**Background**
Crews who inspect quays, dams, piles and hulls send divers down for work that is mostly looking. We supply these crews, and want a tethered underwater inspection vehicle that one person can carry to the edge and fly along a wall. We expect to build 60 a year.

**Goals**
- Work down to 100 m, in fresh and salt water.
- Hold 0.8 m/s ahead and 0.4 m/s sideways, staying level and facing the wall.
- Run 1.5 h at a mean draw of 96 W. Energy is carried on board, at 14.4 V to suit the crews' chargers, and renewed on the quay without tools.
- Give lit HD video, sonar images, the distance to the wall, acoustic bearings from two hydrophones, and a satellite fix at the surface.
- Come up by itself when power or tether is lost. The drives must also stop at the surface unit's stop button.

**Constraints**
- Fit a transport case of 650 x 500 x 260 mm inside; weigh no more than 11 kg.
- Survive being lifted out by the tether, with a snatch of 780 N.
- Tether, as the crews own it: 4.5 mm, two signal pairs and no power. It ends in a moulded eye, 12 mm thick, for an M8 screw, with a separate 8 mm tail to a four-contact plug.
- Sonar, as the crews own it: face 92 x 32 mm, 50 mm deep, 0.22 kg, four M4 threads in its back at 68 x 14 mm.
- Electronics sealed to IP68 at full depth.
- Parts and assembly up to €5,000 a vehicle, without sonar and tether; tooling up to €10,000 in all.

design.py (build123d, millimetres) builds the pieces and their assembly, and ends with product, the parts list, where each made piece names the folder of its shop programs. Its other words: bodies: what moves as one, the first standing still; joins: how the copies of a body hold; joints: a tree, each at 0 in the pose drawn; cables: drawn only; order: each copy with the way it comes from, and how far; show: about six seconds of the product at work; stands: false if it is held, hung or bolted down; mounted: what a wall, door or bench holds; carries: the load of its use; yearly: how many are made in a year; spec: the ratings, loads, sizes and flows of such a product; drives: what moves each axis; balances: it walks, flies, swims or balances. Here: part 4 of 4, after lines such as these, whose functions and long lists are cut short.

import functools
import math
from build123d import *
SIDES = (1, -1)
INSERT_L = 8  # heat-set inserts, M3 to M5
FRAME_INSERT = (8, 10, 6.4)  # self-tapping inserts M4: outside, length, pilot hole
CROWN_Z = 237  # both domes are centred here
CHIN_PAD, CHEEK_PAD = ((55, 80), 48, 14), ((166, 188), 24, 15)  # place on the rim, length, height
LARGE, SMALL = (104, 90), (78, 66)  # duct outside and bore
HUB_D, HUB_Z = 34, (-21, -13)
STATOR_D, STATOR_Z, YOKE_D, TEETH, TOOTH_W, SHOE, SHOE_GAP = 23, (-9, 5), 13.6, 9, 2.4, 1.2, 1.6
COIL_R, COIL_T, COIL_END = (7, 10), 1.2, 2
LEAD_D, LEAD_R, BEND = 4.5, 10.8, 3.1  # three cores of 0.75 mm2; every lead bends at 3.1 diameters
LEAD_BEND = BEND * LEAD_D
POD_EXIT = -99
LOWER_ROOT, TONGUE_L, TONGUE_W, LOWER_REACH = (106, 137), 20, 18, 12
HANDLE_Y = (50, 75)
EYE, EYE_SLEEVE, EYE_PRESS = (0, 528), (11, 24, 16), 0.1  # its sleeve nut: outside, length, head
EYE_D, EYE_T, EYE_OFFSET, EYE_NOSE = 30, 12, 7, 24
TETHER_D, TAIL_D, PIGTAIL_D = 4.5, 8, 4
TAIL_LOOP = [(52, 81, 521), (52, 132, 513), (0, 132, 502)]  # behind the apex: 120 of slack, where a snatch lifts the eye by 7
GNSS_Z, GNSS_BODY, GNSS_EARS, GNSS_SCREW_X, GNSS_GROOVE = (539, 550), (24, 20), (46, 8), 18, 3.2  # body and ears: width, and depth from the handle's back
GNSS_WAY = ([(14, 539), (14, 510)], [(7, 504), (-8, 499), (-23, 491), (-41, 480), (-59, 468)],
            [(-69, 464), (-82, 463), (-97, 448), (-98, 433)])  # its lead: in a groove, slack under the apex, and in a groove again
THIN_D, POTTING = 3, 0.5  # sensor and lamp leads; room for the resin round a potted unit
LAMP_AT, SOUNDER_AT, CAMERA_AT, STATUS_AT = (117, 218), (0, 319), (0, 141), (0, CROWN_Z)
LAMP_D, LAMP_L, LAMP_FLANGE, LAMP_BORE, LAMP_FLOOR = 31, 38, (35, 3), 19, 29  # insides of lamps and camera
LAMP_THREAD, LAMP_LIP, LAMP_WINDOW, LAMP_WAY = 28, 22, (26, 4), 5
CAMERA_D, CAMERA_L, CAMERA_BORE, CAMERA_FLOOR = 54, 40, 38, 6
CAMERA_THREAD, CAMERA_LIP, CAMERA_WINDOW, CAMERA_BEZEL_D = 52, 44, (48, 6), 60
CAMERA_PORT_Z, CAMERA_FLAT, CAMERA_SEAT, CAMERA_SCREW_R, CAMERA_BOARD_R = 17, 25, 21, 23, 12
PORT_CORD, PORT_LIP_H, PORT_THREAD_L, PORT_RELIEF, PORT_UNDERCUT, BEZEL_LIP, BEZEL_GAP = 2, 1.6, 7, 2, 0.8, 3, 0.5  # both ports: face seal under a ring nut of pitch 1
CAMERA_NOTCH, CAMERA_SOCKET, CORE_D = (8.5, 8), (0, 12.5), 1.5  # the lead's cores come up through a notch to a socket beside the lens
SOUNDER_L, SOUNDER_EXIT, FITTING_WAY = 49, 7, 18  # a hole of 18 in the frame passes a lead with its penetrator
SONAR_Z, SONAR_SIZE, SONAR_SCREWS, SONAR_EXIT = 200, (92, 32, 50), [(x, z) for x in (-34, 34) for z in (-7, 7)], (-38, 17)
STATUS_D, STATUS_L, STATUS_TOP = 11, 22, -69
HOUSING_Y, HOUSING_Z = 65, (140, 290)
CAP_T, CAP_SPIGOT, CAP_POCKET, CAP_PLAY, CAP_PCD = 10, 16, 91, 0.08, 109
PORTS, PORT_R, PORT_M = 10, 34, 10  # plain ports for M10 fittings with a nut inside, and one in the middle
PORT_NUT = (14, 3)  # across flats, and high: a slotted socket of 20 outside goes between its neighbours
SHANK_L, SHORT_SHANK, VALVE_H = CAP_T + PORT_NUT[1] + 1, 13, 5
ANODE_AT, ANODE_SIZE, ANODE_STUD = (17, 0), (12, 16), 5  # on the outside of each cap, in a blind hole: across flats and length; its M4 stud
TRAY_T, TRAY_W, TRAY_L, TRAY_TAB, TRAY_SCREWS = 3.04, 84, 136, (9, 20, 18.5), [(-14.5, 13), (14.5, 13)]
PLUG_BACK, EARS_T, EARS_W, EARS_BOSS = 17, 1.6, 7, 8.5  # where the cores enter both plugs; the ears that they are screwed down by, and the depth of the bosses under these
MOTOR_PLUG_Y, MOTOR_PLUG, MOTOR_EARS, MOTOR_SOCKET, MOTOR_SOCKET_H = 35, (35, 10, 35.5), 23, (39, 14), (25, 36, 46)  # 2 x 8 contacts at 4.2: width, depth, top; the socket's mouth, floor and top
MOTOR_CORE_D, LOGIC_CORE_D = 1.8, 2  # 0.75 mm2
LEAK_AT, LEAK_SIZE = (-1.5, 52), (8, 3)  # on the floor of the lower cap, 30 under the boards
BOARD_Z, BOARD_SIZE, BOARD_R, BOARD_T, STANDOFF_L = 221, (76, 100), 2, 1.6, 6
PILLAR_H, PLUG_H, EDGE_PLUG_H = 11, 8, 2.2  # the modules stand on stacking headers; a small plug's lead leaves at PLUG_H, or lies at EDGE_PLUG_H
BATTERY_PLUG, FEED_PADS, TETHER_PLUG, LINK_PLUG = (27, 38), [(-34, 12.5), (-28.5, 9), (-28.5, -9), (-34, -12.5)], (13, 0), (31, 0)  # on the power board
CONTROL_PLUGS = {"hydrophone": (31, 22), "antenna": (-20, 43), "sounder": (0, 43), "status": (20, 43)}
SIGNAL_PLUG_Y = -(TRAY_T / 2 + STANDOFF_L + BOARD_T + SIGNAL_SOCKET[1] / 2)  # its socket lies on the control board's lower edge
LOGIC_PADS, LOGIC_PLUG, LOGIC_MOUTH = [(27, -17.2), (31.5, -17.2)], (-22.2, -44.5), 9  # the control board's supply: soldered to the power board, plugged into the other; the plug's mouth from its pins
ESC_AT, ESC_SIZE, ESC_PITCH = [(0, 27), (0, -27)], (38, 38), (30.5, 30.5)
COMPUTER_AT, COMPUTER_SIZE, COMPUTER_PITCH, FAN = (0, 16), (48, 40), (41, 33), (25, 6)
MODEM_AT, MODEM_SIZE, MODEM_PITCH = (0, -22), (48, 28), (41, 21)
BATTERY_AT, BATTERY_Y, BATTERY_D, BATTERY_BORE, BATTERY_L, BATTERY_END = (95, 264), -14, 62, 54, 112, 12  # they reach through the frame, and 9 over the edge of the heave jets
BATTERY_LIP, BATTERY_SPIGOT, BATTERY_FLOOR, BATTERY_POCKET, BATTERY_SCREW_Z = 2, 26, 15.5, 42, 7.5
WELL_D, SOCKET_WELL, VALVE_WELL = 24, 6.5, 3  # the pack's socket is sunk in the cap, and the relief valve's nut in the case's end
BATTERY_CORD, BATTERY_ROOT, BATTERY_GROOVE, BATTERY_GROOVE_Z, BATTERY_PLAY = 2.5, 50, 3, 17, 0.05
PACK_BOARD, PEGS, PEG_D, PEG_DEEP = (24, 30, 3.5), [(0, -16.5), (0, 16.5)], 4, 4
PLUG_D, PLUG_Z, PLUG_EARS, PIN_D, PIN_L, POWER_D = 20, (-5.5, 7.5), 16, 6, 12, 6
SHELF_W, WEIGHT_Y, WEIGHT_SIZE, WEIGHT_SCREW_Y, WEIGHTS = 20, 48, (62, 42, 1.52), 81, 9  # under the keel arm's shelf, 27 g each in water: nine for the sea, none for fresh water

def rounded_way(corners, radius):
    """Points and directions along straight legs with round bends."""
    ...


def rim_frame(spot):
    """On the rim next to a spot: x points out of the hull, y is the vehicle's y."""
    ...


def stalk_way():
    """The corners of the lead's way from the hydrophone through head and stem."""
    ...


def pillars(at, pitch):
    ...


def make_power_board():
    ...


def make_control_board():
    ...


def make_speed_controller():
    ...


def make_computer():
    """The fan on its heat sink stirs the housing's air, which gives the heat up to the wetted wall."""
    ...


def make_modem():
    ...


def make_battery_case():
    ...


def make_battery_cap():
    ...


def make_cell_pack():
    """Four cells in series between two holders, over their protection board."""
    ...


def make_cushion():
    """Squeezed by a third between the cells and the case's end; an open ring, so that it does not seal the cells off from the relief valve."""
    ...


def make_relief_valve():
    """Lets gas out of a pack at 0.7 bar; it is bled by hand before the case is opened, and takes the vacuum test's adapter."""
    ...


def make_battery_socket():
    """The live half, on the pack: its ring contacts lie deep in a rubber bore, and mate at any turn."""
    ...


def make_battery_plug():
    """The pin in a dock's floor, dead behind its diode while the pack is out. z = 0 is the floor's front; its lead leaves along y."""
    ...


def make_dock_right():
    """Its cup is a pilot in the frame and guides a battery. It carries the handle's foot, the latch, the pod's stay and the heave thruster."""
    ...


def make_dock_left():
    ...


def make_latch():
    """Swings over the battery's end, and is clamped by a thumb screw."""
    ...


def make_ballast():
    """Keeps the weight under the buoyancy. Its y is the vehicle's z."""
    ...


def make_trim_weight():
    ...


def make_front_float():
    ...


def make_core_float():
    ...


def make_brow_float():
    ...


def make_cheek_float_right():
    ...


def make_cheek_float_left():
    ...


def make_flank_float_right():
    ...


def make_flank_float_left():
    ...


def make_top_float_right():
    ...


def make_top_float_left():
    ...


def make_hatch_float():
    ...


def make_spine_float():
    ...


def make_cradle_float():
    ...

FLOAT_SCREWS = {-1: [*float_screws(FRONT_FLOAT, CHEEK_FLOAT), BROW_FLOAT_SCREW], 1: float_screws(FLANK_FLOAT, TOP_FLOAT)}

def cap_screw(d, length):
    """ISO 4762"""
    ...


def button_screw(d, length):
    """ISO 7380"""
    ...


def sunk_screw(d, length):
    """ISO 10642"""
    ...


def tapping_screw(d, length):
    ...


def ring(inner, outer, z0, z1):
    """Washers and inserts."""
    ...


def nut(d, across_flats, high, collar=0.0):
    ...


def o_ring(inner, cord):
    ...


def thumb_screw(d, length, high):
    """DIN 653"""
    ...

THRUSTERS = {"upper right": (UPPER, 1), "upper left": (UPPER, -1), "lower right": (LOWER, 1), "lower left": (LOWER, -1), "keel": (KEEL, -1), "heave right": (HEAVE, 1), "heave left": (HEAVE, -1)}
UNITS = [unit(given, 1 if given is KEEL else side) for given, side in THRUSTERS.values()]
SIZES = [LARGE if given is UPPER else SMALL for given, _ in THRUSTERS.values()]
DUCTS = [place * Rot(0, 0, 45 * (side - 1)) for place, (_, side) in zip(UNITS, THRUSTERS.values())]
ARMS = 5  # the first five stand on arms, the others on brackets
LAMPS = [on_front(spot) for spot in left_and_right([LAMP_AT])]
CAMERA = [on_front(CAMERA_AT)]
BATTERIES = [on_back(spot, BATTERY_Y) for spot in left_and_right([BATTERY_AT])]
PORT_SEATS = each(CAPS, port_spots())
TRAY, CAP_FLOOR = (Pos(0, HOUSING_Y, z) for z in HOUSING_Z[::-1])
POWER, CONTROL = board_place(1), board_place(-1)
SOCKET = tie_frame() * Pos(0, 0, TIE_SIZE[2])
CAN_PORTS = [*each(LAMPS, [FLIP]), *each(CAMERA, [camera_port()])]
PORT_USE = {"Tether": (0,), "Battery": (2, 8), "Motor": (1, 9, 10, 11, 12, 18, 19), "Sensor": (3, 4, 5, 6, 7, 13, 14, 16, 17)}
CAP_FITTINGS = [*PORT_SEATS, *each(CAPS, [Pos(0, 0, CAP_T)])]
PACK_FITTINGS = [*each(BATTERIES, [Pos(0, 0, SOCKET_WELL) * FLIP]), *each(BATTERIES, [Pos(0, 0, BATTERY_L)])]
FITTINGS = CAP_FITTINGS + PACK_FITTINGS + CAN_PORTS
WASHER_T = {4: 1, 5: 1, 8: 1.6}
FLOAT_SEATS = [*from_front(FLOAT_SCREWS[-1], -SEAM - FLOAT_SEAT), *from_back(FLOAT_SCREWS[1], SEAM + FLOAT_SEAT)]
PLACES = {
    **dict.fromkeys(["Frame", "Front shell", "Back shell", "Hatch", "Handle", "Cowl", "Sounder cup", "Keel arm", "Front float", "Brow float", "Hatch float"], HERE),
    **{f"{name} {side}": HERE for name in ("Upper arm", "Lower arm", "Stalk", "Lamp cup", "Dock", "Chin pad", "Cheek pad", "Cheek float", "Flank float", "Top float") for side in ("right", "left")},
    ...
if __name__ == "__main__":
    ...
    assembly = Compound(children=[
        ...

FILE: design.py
        *[place * make_power_board() for place in PLACES["Power board"]],  # Power board
        *[place * make_control_board() for place in PLACES["Control board"]],  # Control board
        *[place * button_screw(3, 5) for place in PLACES["Board screw"]],  # Board screw
        *[place * make_speed_controller() for place in PLACES["Speed controller"]],  # Speed controller
        *[place * make_computer() for place in PLACES["Computer"]],  # Computer
        *[place * make_modem() for place in PLACES["Modem"]],  # Modem
        *[place * button_screw(3, 6) for place in PLACES["Module screw"]],  # Module screw
        Pos() * make_dock_right(),  # Dock right-1
        Pos() * make_dock_left(),  # Dock left-1
        *[place * ring(4, 5, -INSERT_L, 0) for place in PLACES["Dock insert"]],  # Dock insert
        *[place * cap_screw(4, 14) for place in PLACES["Dock screw"]],  # Dock screw
        *[place * make_battery_socket() for place in PLACES["Battery socket"]],  # Battery socket
        *[place * tapping_screw(2.9, 9.5) for place in PLACES["Plug screw"]],  # Plug screw
        *[place * make_battery_case() for place in PLACES["Battery case"]],  # Battery case
        *[place * make_battery_cap() for place in PLACES["Battery cap"]],  # Battery cap
        *[place * o_ring(BATTERY_ROOT, BATTERY_CORD) for place in PLACES["Battery seal"]],  # Battery seal
        *[place * sunk_screw(3, 10) for place in PLACES["Battery screw"]],  # Battery screw
        *[place * make_battery_plug() for place in PLACES["Battery plug"]],  # Battery plug
        *[place * make_relief_valve() for place in PLACES["Relief valve"]],  # Relief valve
        *[place * make_cell_pack() for place in PLACES["Cell pack"]],  # Cell pack
        *[place * make_cushion() for place in PLACES["Cushion"]],  # Cushion
        *[place * make_latch() for place in PLACES["Latch"]],  # Latch
        *[place * thumb_screw(4, 10, 3.5) for place in PLACES["Thumb screw"]],  # Thumb screw
        *[place * make_ballast() for place in PLACES["Ballast"]],  # Ballast
        *[place * cap_screw(5, 35) for place in PLACES["Ballast bolt"]],  # Ballast bolt
        *[place * nut(5, 8, 4.7, 1.5) for place in PLACES["Ballast nut"]],  # Ballast nut
        *[place * ring(5, 6, -INSERT_L, 0) for place in PLACES["Shelf insert"]],  # Shelf insert
        *[place * make_trim_weight() for place in PLACES["Trim weight"]],  # Trim weight
        *[place * thumb_screw(5, 20, 4) for place in PLACES["Weight screw"]],  # Weight screw
        Pos() * make_front_float(),  # Front float-1
        *[place * make_core_float() for place in PLACES["Core float"]],  # Core float
        Pos() * make_brow_float(),  # Brow float-1
        Pos() * make_hatch_float(),  # Hatch float-1
        Pos() * make_cheek_float_right(),  # Cheek float right-1
        Pos() * make_cheek_float_left(),  # Cheek float left-1
        Pos() * make_flank_float_right(),  # Flank float right-1
        Pos() * make_flank_float_left(),  # Flank float left-1
        Pos() * make_top_float_right(),  # Top float right-1
        Pos() * make_top_float_left(),  # Top float left-1
        *[place * make_spine_float() for place in PLACES["Spine float"]],  # Spine float
        *[place * make_cradle_float() for place in PLACES["Cradle float"]],  # Cradle float
        *[place * ring(4.3, 12, 0, WASHER_T[4]) for place in PLACES["Float washer"]],  # Float washer
        *[place * tapping_screw(3.9, 25) for place in PLACES["Float screw"]],  # Float screw
    ])


# ------------------------------------------------------------------ the product
FRONT, BACK = (0, -1, 0), (0, 1, 0)


def copies(name, numbers=None):
    return [f"{name}-{k + 1}" for k in (range(len(PLACES[name])) if numbers is None else numbers)]


def share(name, k, count):
    """The numbers of the copies that belong to the k-th of count like groups."""
    size = len(PLACES[name]) // count
    return range(k * size, (k + 1) * size)


def at_place(names, place):
    """The copy of one of these pieces that sits at a place."""
    return next((name, [k]) for name in names for k, other in enumerate(PLACES[name]) if other is place)


def along(place, axis=(0, 0, 1)):
    return tuple(round(v, 4) for v in (place * Pos(*axis)).position - place.position)


def put(name, numbers=None, way=1, travel=40):
    """Steps of the order. Copies come from a given way, or from their own +z (1) or -z (-1)."""
    steps = {}
    for k in range(len(PLACES[name])) if numbers is None else numbers:
        steps.setdefault(along(PLACES[name][k], (0, 0, way)) if way in SIDES else way, []).append(f"{name}-{k + 1}")
    return [{"put": names, "from": list(way), "travel": travel} for way, names in steps.items()]


def group(name, steps, way, travel=100):
    return [{"group": name, "steps": steps}, {"put": [f"@{name}"], "from": list(way), "travel": travel}]


def both(name, way, travel=100):
    return [*put(f"{name} right", way=way, travel=travel), *put(f"{name} left", way=way, travel=travel)]


PROPELLERS = [f"{size} propeller {hand}" for size in ("Large", "Small") for hand in ("right", "left")]
BASES, NOSES, DUCT_NAMES = ["Large motor base", "Small motor base"], ["Pod right", "Pod left", "Nose cone"], ["Large duct", "Small duct"]
MOUNTS = [(f"{name} arm {side}", [0]) for name in ("Upper", "Lower") for side in ("right", "left")] + [("Keel arm", [0]), ("Heave bracket", [0]), ("Heave bracket", [1])]
COUNT, PENETRATOR_NAMES = len(UNITS), [f"{use} penetrator" for use in PORT_USE]


def thruster(k, way):
    name, place, axis = list(THRUSTERS)[k], UNITS[k], along(UNITS[k])
    mine = {piece: (piece, share(piece, k, COUNT)) for piece in ("Magnet", "Bush", "Pad insert", "Propeller screw", "Nose screw", "Strut screw")}
    pad_screws = ("Pad screw", share("Pad screw", k, ARMS)) if k < ARMS else ("Heave screw", share("Heave screw", k - ARMS, COUNT - ARMS))
    rotor = [*put("Rotor base", [k]), *put("Shaft", [k], travel=60), *put("Rotor ring", [k], -1), *put(*mine["Magnet"], -1)]
    duct = [*put(*at_place(DUCT_NAMES, DUCTS[k])), *put(*mine["Pad insert"], travel=15)]
    return group(f"{name} thruster", [
        *put(*at_place(BASES, place)), *put("Bearing tube", [k]), *put(*mine["Bush"], travel=15), *put("Stator", [k]), *group(f"{name} rotor", rotor, axis, 60), *put("Collar", [k], -1), *put("Set screw", [k], travel=15),
        *put(*at_place(PROPELLERS, place)), *put("Tail cone", [k]), *put(*mine["Propeller screw"]), *put(*at_place(NOSES, place), -1), *put(*mine["Nose screw"], travel=150 if k < 2 else 30),
        *group(f"{name} duct", duct, axis, 70), *put(*mine["Strut screw"], travel=15), *put(*MOUNTS[k], along(place, (1, 0, 0))), *put(*pad_screws, travel=35),
        *(put("Tie insert", (2, 3) if k == 0 else (0, 1), travel=15) if k < 2 else put("Shelf insert", travel=15) if name == "keel" else [])], way, 120)


def fittings(places, reach=25):
    """Each fitting goes in on its O-ring, and is drawn tight by its nut without turning. A lead's contacts pass port and nut before their plug's shell is clipped on."""
    steps = []
    for place in places:
        k = next(k for k, other in enumerate(FITTINGS) if other is place)
        steps += put("Port seal", [k], travel=15)
        steps += put(*at_place([*PENETRATOR_NAMES, "Can penetrator", "Vent plug", "Depth sensor", "Blanking plug", "Battery socket", "Relief valve"], place), travel=20)
        steps += put("Port nut", [k], travel=reach) if k < len(PLACES["Port nut"]) else []
    return steps


def cap(k):
    return [*put("End cap", [k]), *put("Cap seal", share("Cap seal", k, 2)[:1], -1), *put("Cap seal", share("Cap seal", k, 2)[1:], -1), *fittings([*PORT_SEATS[k * PORTS:(k + 1) * PORTS], CAP_FITTINGS[k - 2]]),
            *put("Anode", [k])]


def port(kind, k, body, inside, fitting):
    return group(f"{kind.lower()} {k + 1}", [*put(body, [k]), *fittings([fitting]), *put(inside, [k]), *put(f"{kind} seal", [k]), *put(f"{kind} window", [k]), *put(f"{kind} bezel", [k])], FRONT)


def battery(k):
    case = group(f"case {k + 1}", [*put("Battery case", [k]), *fittings([PACK_FITTINGS[2 + k]], BATTERY_L)], BACK, 110)
    return group(f"battery {k + 1}", [*put("Battery cap", [k]), *put("Battery seal", [k]), *fittings([PACK_FITTINGS[k]]), *put("Cell pack", [k]), *put("Cushion", [k]),
                                      *case, *put("Battery screw", share("Battery screw", k, 2), travel=15)], BACK, 130)


def dock(k, side):
    return group(f"{side} dock", [*put(f"Dock {side}"), *put("Dock insert", share("Dock insert", k, 2)), *put("Battery plug", [k]), *put("Plug screw", share("Plug screw", k, 2))], BACK, 170)


ELECTRONICS = [
    *cap(0), *put("Tray", way=-1), *put("Tray screw"), *put("Standoff"),
    *group("power stack", [*put("Power board"), *put("Speed controller"), *put("Module screw", share("Module screw", 0, 2))], BACK, 60),
    *group("control stack", [*put("Control board"), *put("Signal socket", way=FRONT), *put("Computer"), *put("Modem"), *put("Module screw", share("Module screw", 1, 2))], FRONT, 60), *put("Board screw"),
    *group("guide", [*put("Tray guide"), *put("Motor socket"), *put("Ear screw", (0, 1))], (0, 0, -1), 40), *put("Guide screw")]
# The lower cap's cores are clipped into its two plugs in the open. Nothing is plugged by hand in the tube, and no lead moves when the cap goes in.
LOWER_CAP = [*cap(1), *put("Leak probe"), *put("Plug carrier", travel=60), *put("Carrier screw"), *put("Motor plug"), *put("Signal plug"), *put("Ear screw", range(2, 6))]
HOUSING = [*put("Housing tube"), *put("Spine float", way=BACK, travel=80), *put("Cradle float", way=FRONT, travel=80),
           *group("electronics", ELECTRONICS, (0, 0, 1), 160), *group("lower cap", LOWER_CAP, (0, 0, -1), 60), *put("Cap screw")]
# Machine screws without a lock nut have thread locker; stainless ones go into aluminium with jointing compound; anodes, thumb and wing screws go in dry.
# Batteries, trim weights, tether, the vent plug and the windows of camera and lamps are reached from outside. The front shell comes off by its eight screws.
# The heave brackets and the hatch come off by eight more; then the straps, and the housing lifts out on its leads.
# Every unit with a lead is built first, and its lead, with the penetrator potted on, is laid out through the hatch. Only then are the caps fitted and the housing shut.
FRONT_FLOATS, BACK_FLOATS = range(len(FLOAT_SCREWS[-1])), range(len(FLOAT_SCREWS[-1]), len(FLOAT_SEATS))
HEAVE_BUILT, HEAVE_FITTED = zip(thruster(5, BACK), thruster(6, BACK))  # they hang on their leads until the hatch is shut
ORDER = [
    *put("Frame"), *put("Frame insert", travel=20), *put("Shell lug", way=BACK),
    *port("Camera", 0, "Camera can", "Camera module", CAN_PORTS[-1]), *put("Camera screw"), *put("Sonar"), *put("Sonar screw"),
    *put("Ballast", [0]), *put("Ballast", [1]), *put("Ballast washer", (2, 3)), *put("Ballast bolt"), *put("Ballast nut", (2, 3)),
    *both("Cheek float", FRONT), *group("cowl", [*put("Cowl"), *put("Status lamp")], FRONT), *put("Cowl screw"),
    *(step for k, side in enumerate(("right", "left")) for step in group(f"{side} stalk", [*put(f"Stalk {side}"), *put("Hydrophone", [k])], FRONT, 60)), *put("Stalk screw"),
    *(step for k in range(2) for step in [*port("Lamp", k, "Lamp body", "LED module", CAN_PORTS[k]), *put("Lamp screw", share("Lamp screw", k, 2))]),
    *put("Saddle", way=BACK), *put("Saddle insert"), *put("Saddle screw", travel=60),
    *dock(0, "right"), *dock(1, "left"), *put("Dock screw"), *both("Flank float", BACK, 150), *both("Top float", BACK, 150),
    *put("Float washer", BACK_FLOATS, travel=60), *put("Float screw", BACK_FLOATS, travel=70), *thruster(4, (0, 0, -1)), *put("Ballast washer", (0, 1)), *put("Keel bolt", travel=50), *put("Ballast nut", (0, 1), travel=10),
    *put("Back shell", way=BACK, travel=160), *put("Shell screw", share("Shell screw", 0, 2), travel=15), *thruster(0, (1, 0, 0)), *thruster(1, (-1, 0, 0)),
    *(step for k, side in enumerate(SIDES) for step in thruster(2 + k, along(rim_frame((side * LOWER_ROOT[0], LOWER_ROOT[1])), (1, 0, 0)))), *put("Arm screw"), *put("Stay screw"),
    *group("tie", [*put("Tie bar"), *put("Tether socket", travel=50), *put("Socket nut")], along(SOCKET), 70), *put("Tie screw"),
    *group("handle", [*put("Handle"), *put("Eye nut"), *put("Antenna", way=BACK), *put("Antenna screw")], BACK),
    *put("Handle washer"), *put("Handle bolt", travel=100), *put("Handle nut"),
    *put("Brow float", way=FRONT, travel=100), *both("Lamp cup", FRONT), *put("Sounder"), *put("Sounder cup", way=FRONT, travel=100), *put("Cup screw", travel=70), *put("Well screw", travel=70),
    *group("front floats", [*put("Front float"), *put("Core float")], FRONT), *put("Float washer", FRONT_FLOATS, travel=60), *put("Float screw", FRONT_FLOATS, travel=70),
    *HEAVE_BUILT, *group("housing", HOUSING, BACK, 170), *put("Strap liner", way=BACK, travel=110),
    *(step for k in range(2) for step in group(f"strap {k + 1}", [*put("Strap", [k]), *put("Hatch insert", share("Hatch insert", k, 2))], BACK, 120)), *put("Strap screw"),
    *group("hatch", [*put("Hatch"), *put("Hatch float", way=FRONT, travel=100)], BACK), *put("Hatch screw"), *HEAVE_FITTED, *put("Bracket screw"),
    *put("Front shell", way=FRONT, travel=100), *put("Shell screw", share("Shell screw", 1, 2), travel=15),
    *(step for name, pad in (("Chin", CHIN_PAD), ("Cheek", CHEEK_PAD)) for side, hand in zip(SIDES, ("right", "left"))
      for step in put(f"{name} pad {hand}", way=along(rim_frame((side * pad[0][0], pad[0][1])), (1, 0, 0)), travel=25)), *put("Rim screw", travel=20),
    *group("plug", [*put("Tether plug"), *put("Locking sleeve", travel=75)], along(SOCKET), 28), *put("Tether eye", way=BACK), *put("Eye washer"), *put("Eye bolt"),
    *battery(0), *battery(1), *put("Latch"), *put("Thumb screw"),
    *({"put": [f"Trim weight-{k + 1}"], "path": [[0, 5, 0], [0, 0, k * WEIGHT_SIZE[2] - 15], [0, 60, 0]]} for k in range(WEIGHTS)), *put("Weight screw")]


def one(name, numbers):
    return copies(name, numbers)[0]


def turning(k):
    return [one(*at_place(PROPELLERS, UNITS[k])), *(copy for name in ("Shaft", "Rotor base", "Rotor ring", "Magnet", "Collar", "Set screw", "Tail cone", "Propeller screw") for copy in copies(name, share(name, k, COUNT)))]


def motor_joins(k):
    base, duct, (tube, ring_k, base_k) = one(*at_place(BASES, UNITS[k])), one(*at_place(DUCT_NAMES, DUCTS[k])), (one(name, [k]) for name in ("Bearing tube", "Rotor ring", "Rotor base"))
    return [[tube, base, "press"], [one("Stator", [k]), tube, "glue"], [ring_k, base_k, "glue"], [one("Shaft", [k]), base_k, "press"],
            *([copy, host, how] for name, host, how in (("Bush", tube, "press"), ("Magnet", ring_k, "glue"), ("Pad insert", duct, "press")) for copy in copies(name, share(name, k, COUNT)))]


def pairs(name, hosts, how):
    return [[copy, host, how] for k, host in enumerate(hosts) for copy in copies(name, share(name, k, len(hosts)))]


def made(material, finish, *names, **more):
    return {name: {"folder": name.lower().replace(" ", "_"), "material": material, "finish": finish, **more} for name in names}


def sided(*names):
    return [f"{name} {side}" for name in names for side in ("right", "left")]


def standard(size, *names, finish="stainless steel", material="stainless steel 316"):
    return {name: {"bought": size, "finish": finish, "material": material} for name in names}


def unit_sold(name, sold_as, grams, material, finish, *threads):
    return {name: {"bought": sold_as, "grams": grams, "material": material, "finish": finish, **({"threads": list(threads)} if threads else {})}}


def thread(male, d, pitch, start, end, at=(0, 0)):
    return {"male": male, "d": d, "pitch": pitch, "from": [*at, start], "to": [*at, end]}


def port_threads(male, d, lip):
    """The fine thread between a can and its bezel."""
    return {"threads": [thread(male, d, 1, lip - PORT_LIP_H - PORT_THREAD_L + (0 if male else BEZEL_GAP), lip - PORT_LIP_H)]}


BLACK, ORANGE, ANODISED, SEAL = "#17181b plastic", "#d93c0e plastic", "#1b1c1f anodised aluminium", {"finish": "black rubber", "material": "rubber NBR"}
PORT_THREAD, SHORT_THREAD = thread(True, PORT_M, 1, 0, -SHANK_L), thread(True, PORT_M, 1, 0, -SHORT_SHANK)
PIECES = {
    **made("ASA", ORANGE, "Front shell", "Back shell"), **made("HDPE", ORANGE, "Frame"), **made("HDPE", BLACK, "Handle"),
    **made("PA12", BLACK, *DUCT_NAMES, *BASES, *PROPELLERS, *NOSES, "Tail cone", "Keel arm", "Shell lug", "Hatch", "Cowl", "Sounder cup", "Saddle", "Strap", "Tray guide", "Plug carrier",
           *sided("Upper arm", "Lower arm", "Stalk", "Lamp cup", "Dock", "Chin pad", "Cheek pad")),
    **made("acetal (POM)", BLACK, "Tie bar", "Battery case", "Battery cap"),
    **made("aluminium 6061-T6", ANODISED, "Bearing tube", "Rotor base", "Housing tube", "End cap"),
    **made("aluminium 6061-T6", ANODISED, "Lamp body", **port_threads(True, LAMP_THREAD, LAMP_L)), **made("aluminium 6061-T6", ANODISED, "Lamp bezel", **port_threads(False, LAMP_THREAD, 0)),
    **made("aluminium 6061-T6", ANODISED, "Camera can", **port_threads(True, CAMERA_THREAD, CAMERA_L)), **made("aluminium 6061-T6", ANODISED, "Camera bezel", **port_threads(False, CAMERA_THREAD, 0)),
    **made("aluminium 5052-H32", ANODISED, "Heave bracket", "Latch"), **made("aluminium 5052-H32", "aluminium", "Tray"),
    **made("stainless steel 316", "stainless steel", "Shaft", "Collar", "Ballast", "Trim weight"), **made("stainless steel 430", "black paint", "Rotor ring"),
    **made("acrylic", "clear", "Lamp window", "Camera window"), **made("FR4", "green", "Power board", "Control board"),
    # The vehicle displaces 9.4 litres, and is 140 g light, so that it comes up by itself: in sea water with its trim weights, in fresh water without them.
    # At 100 m the foam gives up 12 g of that, and the soaked PA12 20 at most. Its buoyancy lies over its weight, by 11 mm in sea water and 7 in fresh, and it floats level within 8 degrees.
    **made("foam", "#3a3b3e paint", "Front float", "Core float", "Brow float", "Hatch float", "Spine float", "Cradle float", *sided("Cheek float", "Flank float", "Top float")), **made("foam", BLACK, "Cushion"),
    **unit_sold("Stator", "wound motor stator 23 x 14, 9 coils, epoxy-dipped, 350 rpm/V, 14.4 V 11 A", 29, "electrical steel M270-35A", "copper"),
    **unit_sold("Magnet", "arc magnet N42SH 14 x 5.4 x 1.8, epoxy-coated", 1, "neodymium", "black paint"),
    **unit_sold("Bush", "flanged plain bush 4 x 5.5 x 4, flange 9.5, plastic", 0.12, "acetal (POM)", "#d8d2bc plastic"),
    **unit_sold("Tether eye", "moulded tether termination with eye, 1.6 kN", 16, "PA6", BLACK),
    **unit_sold("Tether socket", "wet-mate bulkhead socket M12, 4 contacts, keyed", 35, "stainless steel 316", "#1c2230 plastic", thread(True, 12, 1.75, 0, -18), thread(True, 16, 1.5, 5, 16)),
    **unit_sold("Tether plug", "wet-mate in-line plug, 4 contacts, keyed", 14, "PA6", "black rubber"),
    **unit_sold("Locking sleeve", "locking sleeve for the wet-mate plug", 12, "acetal (POM)", "#b0162c plastic", thread(False, 16, 1.5, 5, 16)),
    **unit_sold("Hydrophone", "potted hydrophone with preamplifier 5 V", 13, "PA6", BLACK),
    **unit_sold("LED module", "LED module 10 to 20 V 9 W, 1000 lm, with driver and lenses, dims itself over 60 C", 4, "aluminium 6061-T6", "#45484e plastic"),
    **unit_sold("Sounder", "ranging echo sounder 5 V 0.5 W, 100 m", 48, "PA6", "#1e2230 plastic"),
    **unit_sold("Camera module", "HD board camera 5 V 1.5 W with M12 lens", 24, "aluminium 6061-T6", BLACK),
    **unit_sold("Sonar", "multibeam imaging sonar 12 to 24 V 8 W, 100 m", 220, "aluminium 6061-T6", ANODISED, *(thread(False, 4, 0.7, 0, 10, at) for at in SONAR_SCREWS)),
    **unit_sold("Status lamp", "potted status lamp 5 V 0.1 W", 3, "PC", "white plastic"),
    **unit_sold("Antenna", "potted GNSS receiver with patch antenna and compass 5 V 0.2 W", 12, "PA6", BLACK),
    **{name: piece for use, d in zip(PENETRATOR_NAMES, (PIGTAIL_D, POWER_D, LEAD_D, THIN_D))
       for name, piece in unit_sold(use, f"potted cable penetrator M10 x 1 for a lead of {d}", 5, "aluminium 6061-T6", ANODISED, PORT_THREAD).items()},
    **unit_sold("Can penetrator", "potted cable penetrator M10, short, for a lead of 3", 4.5, "aluminium 6061-T6", ANODISED, thread(True, PORT_M, 1.5, 0, -CAP_T)),
    **unit_sold("Port nut", "penetrator nut M10 x 1, 14 across flats, 3 high", 0.8, "aluminium 6061-T6", ANODISED, thread(False, PORT_M, 1, 0, PORT_NUT[1])),
    **unit_sold("Strap liner", "self-adhesive EPDM strip 14 x 1.5", 4, "rubber EPDM", "black rubber"),
    **unit_sold("Vent plug", "vacuum test and relief plug M10 x 1", 6, "aluminium 6061-T6", ANODISED, PORT_THREAD),
    **unit_sold("Relief valve", "pressure relief valve M10 x 1, 0.7 bar, with bleed and vacuum test port", 5, "aluminium 6061-T6", ANODISED, SHORT_THREAD),
    **unit_sold("Blanking plug", "blanking plug M10 x 1", 5, "aluminium 6061-T6", ANODISED, PORT_THREAD),
    **unit_sold("Anode", "hexagon zinc anode 12 x 16 on a steel stud M4 x 5", 15, "zinc", "zinc steel", thread(True, 4, 0.7, 0, -ANODE_STUD)),
    **unit_sold("Leak probe", "sponge-tipped leak probe 3.3 V", 0.3, "FR4", "white plastic"),
    **unit_sold("Motor plug", "blind-mate drawer plug with float bushes, 16 crimp contacts, 15 A", 9, "PA6", BLACK),
    **unit_sold("Motor socket", "blind-mate drawer socket, 16 crimp contacts, 15 A", 11, "PA6", BLACK),
    **unit_sold("Signal plug", "blind-mate drawer plug with float bushes, 20 crimp contacts, 5 A", 5, "PA6", BLACK),
    **unit_sold("Signal socket", "blind-mate right-angle board header, 2 x 10 contacts at 3, 5 A", 3, "PA6", BLACK),
    **unit_sold("Depth sensor", "pressure and temperature sensor M10 x 1, 30 bar, 3.3 V", 6, "aluminium 6061-T6", ANODISED, PORT_THREAD),
    **unit_sold("Battery socket", "wet-mate bulkhead socket M10 x 1 with shrouded ring contacts, 15 A", 7, "aluminium 6061-T6", ANODISED, SHORT_THREAD),
    **unit_sold("Battery plug", "wet-mate flange plug with ring contacts, 15 A", 12, "PA6", BLACK),
    **unit_sold("Cell pack", "lithium-ion pack 4S1P 21700, 14.4 V 5 Ah 15 A, with fuse, protection board and thermistor", 285, "steel DC01", "#2b5ca8 plastic"),
    **unit_sold("Speed controller", "four-channel reversible brushless controller 10 to 20 V, 4 x 20 A", 22, "FR4", BLACK, *(thread(False, 3, 0.5, 0, 6, at) for at in pillars((0, 0), ESC_PITCH))),
    **unit_sold("Computer", "video computer module 5 V 5 W with heat sink and fan", 36, "FR4", "green", *(thread(False, 3, 0.5, 0, 6, at) for at in pillars((0, 0), COMPUTER_PITCH))),
    **unit_sold("Modem", "two-wire tether modem module 5 V 2 W", 16, "FR4", "green", *(thread(False, 3, 0.5, 0, 6, at) for at in pillars((0, 0), MODEM_PITCH))),
    **unit_sold("Standoff", "brass board pillar M3, 6 high, with stud", 1.41, "brass C360", "brass", thread(True, 3, 0.5, -0.75, -6), thread(False, 3, 0.5, 6, 1.5)),
    **unit_sold("Thumb screw", "knurled thumb screw M4 x 10, low, head 16 x 3.5", 6, "stainless steel 316", "stainless steel", thread(True, 4, 0.7, 0, -10)),
    **unit_sold("Weight screw", "knurled thumb screw M5 x 20, low, head 20 x 4, A4", 13, "stainless steel 316", "stainless steel", thread(True, 5, 0.8, 0, -20)),
    **unit_sold("Eye bolt", "wing screw M8 x 30, DIN 316, A4", 30, "stainless steel 316", "blackened steel", thread(True, 8, 1.25, 0, -30)),
    **unit_sold("Eye nut", "knurled sleeve nut M8 x 24 with locking insert, round head 16, A4", 14, "stainless steel 316", "blackened steel", thread(False, 8, 1.25, -2, -EYE_SLEEVE[1])),
    **unit_sold("Frame insert", "self-tapping insert M4 for plastics, 8 x 10, A4", 1.9, "stainless steel 316", "stainless steel",
                thread(True, FRAME_INSERT[0], -2.5, 0, -FRAME_INSERT[1]), thread(False, 4, 0.7, 0, -FRAME_INSERT[1])),
    **unit_sold("Float washer", "large washer ISO7093 M4, 12 x 1, A4", 0.8, "stainless steel 316", "stainless steel"),
    **standard("TAPPING 2.2x9.5", "Nose screw", "Strut screw"), **standard("TAPPING 2.9x9.5", "Shell screw", "Rim screw", finish="blackened steel"), **standard("TAPPING 2.9x19", "Cowl screw"),
    **standard("TAPPING 2.9x9.5", "Plug screw", "Ear screw"), **standard("TAPPING 2.9x13", "Antenna screw"), **standard("TAPPING 3.9x16", "Cup screw", "Well screw"), **standard("TAPPING 3.9x25", "Float screw"),
    **standard("ISO4762 M3x10", "Propeller screw", "Pad screw"), **standard("ISO4762 M3x12", "Cap screw"), **standard("ISO4762 M3x16", "Camera screw", "Lamp screw"), **standard("ISO4026 M3x3", "Set screw"),
    **standard("ISO4762 M4x12", "Bracket screw", "Hatch screw", "Stay screw"), **standard("ISO4762 M5x35", "Ballast bolt"), **standard("ISO4762 M5x45", "Keel bolt"), **standard("ISO4762 M5x90", "Handle bolt"), **standard("ISO10642 M3x10", "Battery screw", "Heave screw"),
    **standard("ISO4762 M4x20", "Arm screw", "Stalk screw"), **standard("ISO4762 M4x14", "Saddle screw", "Strap screw", "Dock screw"),
    **standard("ISO7380 M3x5", "Board screw"), **standard("ISO7380 M3x6", "Module screw"), **standard("ISO7380 M3x8", "Tray screw", "Guide screw", "Carrier screw"),
    **standard("ISO7380 M4x16", "Tie screw", finish="blackened steel"), **standard("ISO7380 M4x20", "Sonar screw"),
    **standard("ISO7089 M5", "Handle washer", "Ballast washer"), **standard("ISO7089 M8", "Eye washer", finish="blackened steel"), **standard("ISO7040 M5", "Handle nut", "Ballast nut"),
    **standard("ISO4035 M12", "Socket nut"), **standard("INSERT M5x8", "Shelf insert"), **standard("INSERT M3x8", "Pad insert"), **standard("INSERT M4x8", "Tie insert", "Saddle insert", "Dock insert", "Hatch insert"),
    **standard("ORING 95x3", "Cap seal", **SEAL), **standard("ORING 50x2.5", "Battery seal", **SEAL), **standard("ORING 44x2", "Camera seal", **SEAL),
    **standard("ORING 22x2", "Lamp seal", **SEAL), **standard("ORING 11x1.5", "Port seal", **SEAL)}


def lead(d, *corners, sides=SIDES, finish="black rubber"):
    """A cable through corners, and its mirror image."""
    return [{"d": d, "finish": finish, "through": [["hull", *([round(v, 3) for v in (side * p.X, p.Y, p.Z)] for p in step)] for step in rounded_way(corners, BEND * d)]} for side in sides]


def point(place, *local):
    return tuple((place * Pos(*local)).position)


def from_motor(k, reach):
    z = POD_EXIT if SIZES[k] == LARGE else HUB_Z[1] - 1 - LEAD_BEND
    return [point(UNITS[k], *local) for local in ((LEAD_R, 0, STATOR_Z[0] - COIL_END - 0.5), (LEAD_R, 0, z), (reach, 0, z))]


def ported(k, *heights):
    """Corners on the axis of a penetrator."""
    return [(*point(PORT_SEATS[k], 0, 0, 0)[:2], z) for z in heights]


def to_plug(board, spot, rise):
    return [point(board, *spot, BOARD_T + h) for h in (rise, PLUG_H)]


def down_to_plug(k, outside, name):
    """Through a penetrator that stands right over its socket."""
    end = point(CONTROL, *CONTROL_PLUGS[name], BOARD_T + PLUG_H)
    return [*ported(k, outside, end[2]), end]


def in_housing(x, y, z):
    """From the housing's axis, and from the lower cap's floor."""
    return point(CAP_FLOOR, x, y, z)


def to_mate(k, *spots):
    """The cores of a fitting in the lower cap run under the carrier, and up into the back of a plug."""
    start = point(CAP_FITTINGS[k], 0, 0, -SHANK_L)
    return [start, (*start[:2], HOUSING_Z[0] + PLUG_BACK - 7), *(in_housing(*spot, PLUG_BACK - 6) for spot in spots), in_housing(*spots[-1], PLUG_BACK)]


def from_socket(spot, rise):
    return [in_housing(*spot, MOTOR_SOCKET_H[2] + h) for h in (0, rise)]

def round_the_tray(pad, rise, turn, pin):
    """A core of the control board's supply, from its pad on the power board to its pin."""
    edge, y = TRAY_W / 2 + 3, LOGIC_PLUG[1] + pin
    return [point(POWER, *pad, BOARD_T), point(POWER, *pad, BOARD_T + rise), point(POWER, edge, turn, BOARD_T + rise),
            *(point(CONTROL, x, y, BOARD_T + EDGE_PLUG_H) for x in (-edge, LOGIC_PLUG[0] - LOGIC_MOUTH))]


def on_controller(x, y, k, d=THIN_D):
    """A lead lying on the pads of the upper (0) or lower (1) speed controller."""
    return point(POWER, ESC_AT[k][0] - x, ESC_AT[k][1] + y, 2 * BOARD_T + PILLAR_H + d / 2)


ONE, FEED_H, RIBBON_H, PHASES = (1,), BOARD_T + PILLAR_H + BOARD_T / 2, BOARD_T + 10, 15.5
EYE_Y, DOCK_PLUG, GROOVE_Y = HANDLE_Y[1] + EYE_T / 2, PLACES["Battery plug"][0], HANDLE_Y[1] - GNSS_GROOVE / 2
JACKET_END = HOUSING_Z[0] + SHANK_L - CAP_T  # in the lower cap
KEEL_PINS, LOWER_PINS, HEAVE_PINS = (0, PORT_R), (10.5, MOTOR_PLUG_Y - 2.1), (14.7, MOTOR_PLUG_Y + 2.1)
CABLES = [
    *lead(TETHER_D, (-EYE_OFFSET, EYE_Y, EYE[1] + EYE_NOSE), (-EYE_OFFSET, EYE_Y, 640), sides=ONE, finish="#c9b45a rubber"),
    *lead(TAIL_D, (EYE_NOSE, EYE_Y, EYE[1] - EYE_OFFSET), *TAIL_LOOP, point(SOCKET, 0, 0, 118), point(SOCKET, 0, 0, 76), sides=ONE),
    *lead(THIN_D, *((x, GROOVE_Y, z) for way in GNSS_WAY for x, z in way), (-84, 70, 422), (-72, 68, 402), (-42, 64, 401), (-19, 66, 366), (-20, 62, 334), *down_to_plug(6, 329, "antenna"), sides=ONE),
    *lead(PIGTAIL_D, point(SOCKET, 0, 0, -36), point(SOCKET, 0, 0, -41), *ported(0, 317, 273), *to_plug(POWER, TETHER_PLUG, 21), sides=ONE),
    *lead(THIN_D, *(point(BATTERIES[0], 0, 0, z) for z in (BATTERY_SPIGOT - PACK_BOARD[2], SOCKET_WELL + SHORT_SHANK)), finish="red rubber"),
    *lead(POWER_D, *(point(DOCK_PLUG, 0, y, PLUG_Z[1] / 2) for y in (18, 63)), (48, 14, 314), (40, 42, 333), *ported(2, 334, 281),
          *(point(POWER, -BATTERY_PLUG[0], BATTERY_PLUG[1] + y, BOARD_T + 7) for y in (6, 0))),
    *(cable for (x, y), colour in zip(FEED_PADS, ("black", "red", "red", "black"))
      for cable in lead(THIN_D, point(POWER, x, y, BOARD_T), point(POWER, x, y, FEED_H), point(POWER, -ESC_SIZE[0] / 2, y, FEED_H), sides=ONE, finish=f"{colour} rubber")),
    *lead(1, *(point(board, k * x, LINK_PLUG[1], RIBBON_H) for board, k, x in ((POWER, 1, LINK_PLUG[0]), (POWER, 1, TRAY_W / 2 + 2.5), (CONTROL, -1, TRAY_W / 2 + 2.5), (CONTROL, -1, LINK_PLUG[0]))), sides=ONE, finish="grey plastic"),
    *lead(LEAD_D, *from_motor(0, 59), (21, 80, 350), *ported(1, 335, 283), on_controller(PHASES, 21, 0, LEAD_D), on_controller(PHASES, 16, 0, LEAD_D)),
    *lead(LEAD_D, *from_motor(2, 61), (69, 54, 125), (49, 73, 98), *ported(19, 99, JACKET_END)),
    *lead(LEAD_D, *from_motor(4, 62), (19, 58, 103), (14, 78, 103), *ported(10, 102, JACKET_END), sides=ONE),
    *lead(LEAD_D, *from_motor(5, 83), (79, 36, 134), (59, 45, 96), *ported(18, 93, JACKET_END)),
    *lead(MOTOR_CORE_D, *to_mate(19, LOWER_PINS)), *lead(MOTOR_CORE_D, *to_mate(18, (29, 30), HEAVE_PINS)), *lead(MOTOR_CORE_D, *ported(10, JACKET_END, HOUSING_Z[0] + PLUG_BACK), sides=ONE),
    *lead(CORE_D, *to_mate(17, (13.5, SIGNAL_PLUG_Y))),
    *(cable for k, x in ((16, 9), (-1, 3), (14, -7.5)) for cable in lead(CORE_D, *to_mate(k, (x, SIGNAL_PLUG_Y)), sides=ONE)),
    *lead(CORE_D, *((*LEAK_AT, HOUSING_Z[0] + z) for z in (LEAK_SIZE[1], PLUG_BACK)), sides=ONE),
    # the speed controllers' tails, from the motor socket
    *lead(THIN_D, *from_socket(LOWER_PINS, 11), on_controller(PHASES, 15, 1)),
    *lead(THIN_D, *from_socket(KEEL_PINS, 14), on_controller(0, 17, 1), sides=ONE),
    *lead(THIN_D, *from_socket(HEAVE_PINS, 6), (24, 96, 215), on_controller(PHASES, -16, 0)),
    # the control board's supply
    *lead(LOGIC_CORE_D, *round_the_tray(LOGIC_PADS[0], 10, -20, -1.5), sides=ONE, finish="red rubber"), *lead(LOGIC_CORE_D, *round_the_tray(LOGIC_PADS[1], 7, -16, 1.5), sides=ONE),
    *lead(THIN_D, *stalk_way(), (127, -23.5, 265), (106, -23.5, 290), (79, -22, 299), (54, -10, 314), (54, 22, 318), (47, 48, 324), *ported(3, 324, 282), *to_plug(CONTROL, CONTROL_PLUGS["hydrophone"], 26)),
    *lead(THIN_D, point(LAMPS[0], 0, 0, LAMP_FLOOR), point(LAMPS[0], 0, 0, -24), (103, 21, 203), (93, 22, 168), (66, 36, 121), (44, 48, 107), *ported(17, 105, JACKET_END)),
    *lead(THIN_D, (0, 0, SOUNDER_AT[1] + SOUNDER_EXIT), *down_to_plug(5, SOUNDER_AT[1] + SOUNDER_EXIT, "sounder"), sides=ONE),
    *lead(THIN_D, (0, STATUS_TOP + STATUS_L, CROWN_Z), (0, -23, CROWN_Z), (3, -17, 243), (39, -8, 302), (29, 25, 324), *down_to_plug(4, 321, "status"), sides=ONE),
    *lead(CORE_D, *(point(CAMERA[0], x, y, z) for x, y, z in ((CAMERA_FLAT - CAP_T, 0, CAMERA_PORT_Z), (10, 0, CAMERA_PORT_Z), (10, 0, 29), (11, CAMERA_SOCKET[1], 29), (4, CAMERA_SOCKET[1], 29))), sides=ONE),
    *lead(THIN_D, *(point(CAMERA[0], x, 0, CAMERA_PORT_Z) for x in (CAMERA_FLAT - CAP_T, 51)), (50, -12, 122), (45, 22, 120), (34, 36, 106), *ported(16, 106, JACKET_END), sides=ONE),
    *lead(THIN_D, *(point(PLACES["Sonar"][0], SONAR_EXIT[0], -SONAR_SIZE[1] / 2 - y, SONAR_EXIT[1]) for y in (10, 44)), (-46, -10, 121), (-45, 22, 120), (-34, 36, 106), *ported(14, 106, JACKET_END), sides=ONE)]


# The controller mixes all seven, so that the hull stays level: turns of each propeller for one manoeuvre, in the order of THRUSTERS.
# Before the guards' loss, that gives 55 N ahead, 38 N up or down and 19 N sideways. The top sideways speed, 0.44 m/s, takes 10 N, and half of what the heave pair has.
AHEAD, SIDEWAYS = (2, -2, 4, -4, 0, 2, -2), (-1.5, -1.5, 2, 2, 4, 3.5, 3.5)
RISE, TURN = (-1.5, 1.5, 2.5, -2.5, 0, 4, -4), (-1.5, -1.5, -4, -4, -3.5, -3.5, -3.5)


def voyage(*manoeuvres):
    return [{"move": {name: 360 * sum(turns[k] for turns in manoeuvres[:n + 1]) for k, name in enumerate(THRUSTERS)}, "seconds": 1.2, "steady": True} for n in range(len(manoeuvres))]


product = {
    "name": "Tethered underwater inspection vehicle",
    "yearly": 60,
    "pieces": PIECES,
    "bodies": {"hull": ["Frame-1"], **{f"{name} rotor": turning(k) for k, name in enumerate(THRUSTERS)}},
    "joins": [*(join for k in range(COUNT) for join in motor_joins(k)),
              *pairs("Tie insert", ["Pod left-1", "Pod right-1"], "press"), *pairs("Saddle insert", copies("Saddle"), "press"), *pairs("Hatch insert", copies("Strap"), "press"),
              *pairs("Dock insert", ["Dock right-1", "Dock left-1"], "press"), *pairs("Shelf insert", ["Keel arm-1"], "press"), *pairs("Eye nut", ["Handle-1"], "press"),
              *pairs("Signal socket", ["Control board-1"], "solder"), *pairs("Leak probe", ["End cap-2"], "glue"), *pairs("Hatch float", ["Hatch-1"], "glue"), *pairs("Core float", ["Front float-1"], "glue"),
              *pairs("Hydrophone", ["Stalk right-1", "Stalk left-1"], "glue"), *pairs("LED module", copies("Lamp body"), "glue"), *pairs("Camera module", ["Camera can-1"], "glue"),
              *pairs("Strap liner", ["Housing tube-1"], "glue"), *pairs("Status lamp", ["Cowl-1"], "glue"), *pairs("Spine float", ["Housing tube-1"], "glue"), *pairs("Cradle float", ["Housing tube-1"], "glue")],
    "joints": [{"name": name, "type": "hinge", "on": "hull", "moves": f"{name} rotor", "at": list(place.position), "axis": list(along(place))} for name, place in zip(THRUSTERS, UNITS)],
    # Direct drive, 0.027 N m an ampere. A small propeller gives 19 N at 4,000 rpm for 0.18 N m. A large one gives 17 N at 2,500 rpm
    #   for the rated 0.2 N m, and in bursts 24 N at 3,000 rpm for 0.29 N m. The four forward ones drive the hull at 0.9 m/s, less what the guards cost.
    "drives": [{"joint": name, "by": [one("Stator", [k]), one("Rotor ring", [k])], "rated": 0.2, "peak": 0.3, "speed": 6 * (3000 if SIZES[k] == LARGE else 4000)} for k, name in enumerate(THRUSTERS)],
    # Rails: 14.4 V from two 72 Wh packs, each through its own shunt, 20 A fuse and ideal diode on the power board. Of their 25 A, up to 3.1 go through a 4 A fuse
    #   and a switch of their own to the control board, on two cores of 0.75 mm2 and an 8 A plug; the rest goes through the main switch to the drives.
    #   5 V, 3 A, from the buck converter on the control board; 3.3 V, 0.3 A, from its linear regulator. The mean draw is 96 W.
    #   The controller reads both shunts, and cuts back the thrust so that neither pack gives over 12.5 A of its 15, whatever their charge.
    # Motors: the upper speed controller drives the upper and heave pairs, the lower one the lower pair and the keel; 20 A a channel
    #   for 11 A at peak, on three-core leads of 4.5. They commutate from back EMF: no encoders, no brakes. A chopper holds the bus to 18 V when they slow.
    # The control board's 14.4 V feeds the sonar, and the two lamps by their switches. 5 V feeds computer, fan and modem on their stacking headers, and camera,
    #   sounder, hydrophones, GNSS receiver with compass, and status lamp; 3.3 V the microcontroller, inertial unit, depth sensor and leak probe.
    #   Each of these that is not on a board has its lead to the control board: from the upper cap to a keyed socket, from the lower through the blind-mate signal plug.
    #   A 16-way ribbon carries the signals between the two boards, and no supply.
    # Stop: the main switch is on only while the surface unit feeds a relay on the power board through its stop button and one pair of the tether.
    #   The button, a pulled plug or a cut tether drops the relay and cuts all drives, wet or dry; the vehicle then floats up.
    #   Camera, lamps, sonar, modem, sensors, GNSS and status lamp stay on. The controller sees the bus drop, parks the throttles, and waits for the pilot to arm it again.
    #   On and off: the first closing of the stop loop wakes the control board, which then holds its own switch. It lets go at the pilot's command, or when the packs are flat.
    #   The other pair goes to the modem, and a lost link disarms the thrusters within 1 s.
    #   The thrusters arm only when the depth sensor is under water; afloat, the guards in the ducts keep fingers off the blades.
    "cables": CABLES,
    "order": ORDER,
    "show": [{"light": True, "seconds": 0.5}, *voyage(AHEAD, SIDEWAYS, RISE, TURN, [-n for n in AHEAD])],
    "balances": True,
    "stands": False,
    "mounted": ["Tether eye-1"],
    # a snatch on the tether while the flooded hull is lifted out
    "carries": [{"on": ["Frame-1"], "newtons": 780}],
    "spec": {"size": [450, 230, 550], "grams": 9000, "volts": 14.4, "watts": 96, "run_hours": 1.5, "ip": 68, "loads": [{"in": "Housing tube-1", "bar": 10}]},
}
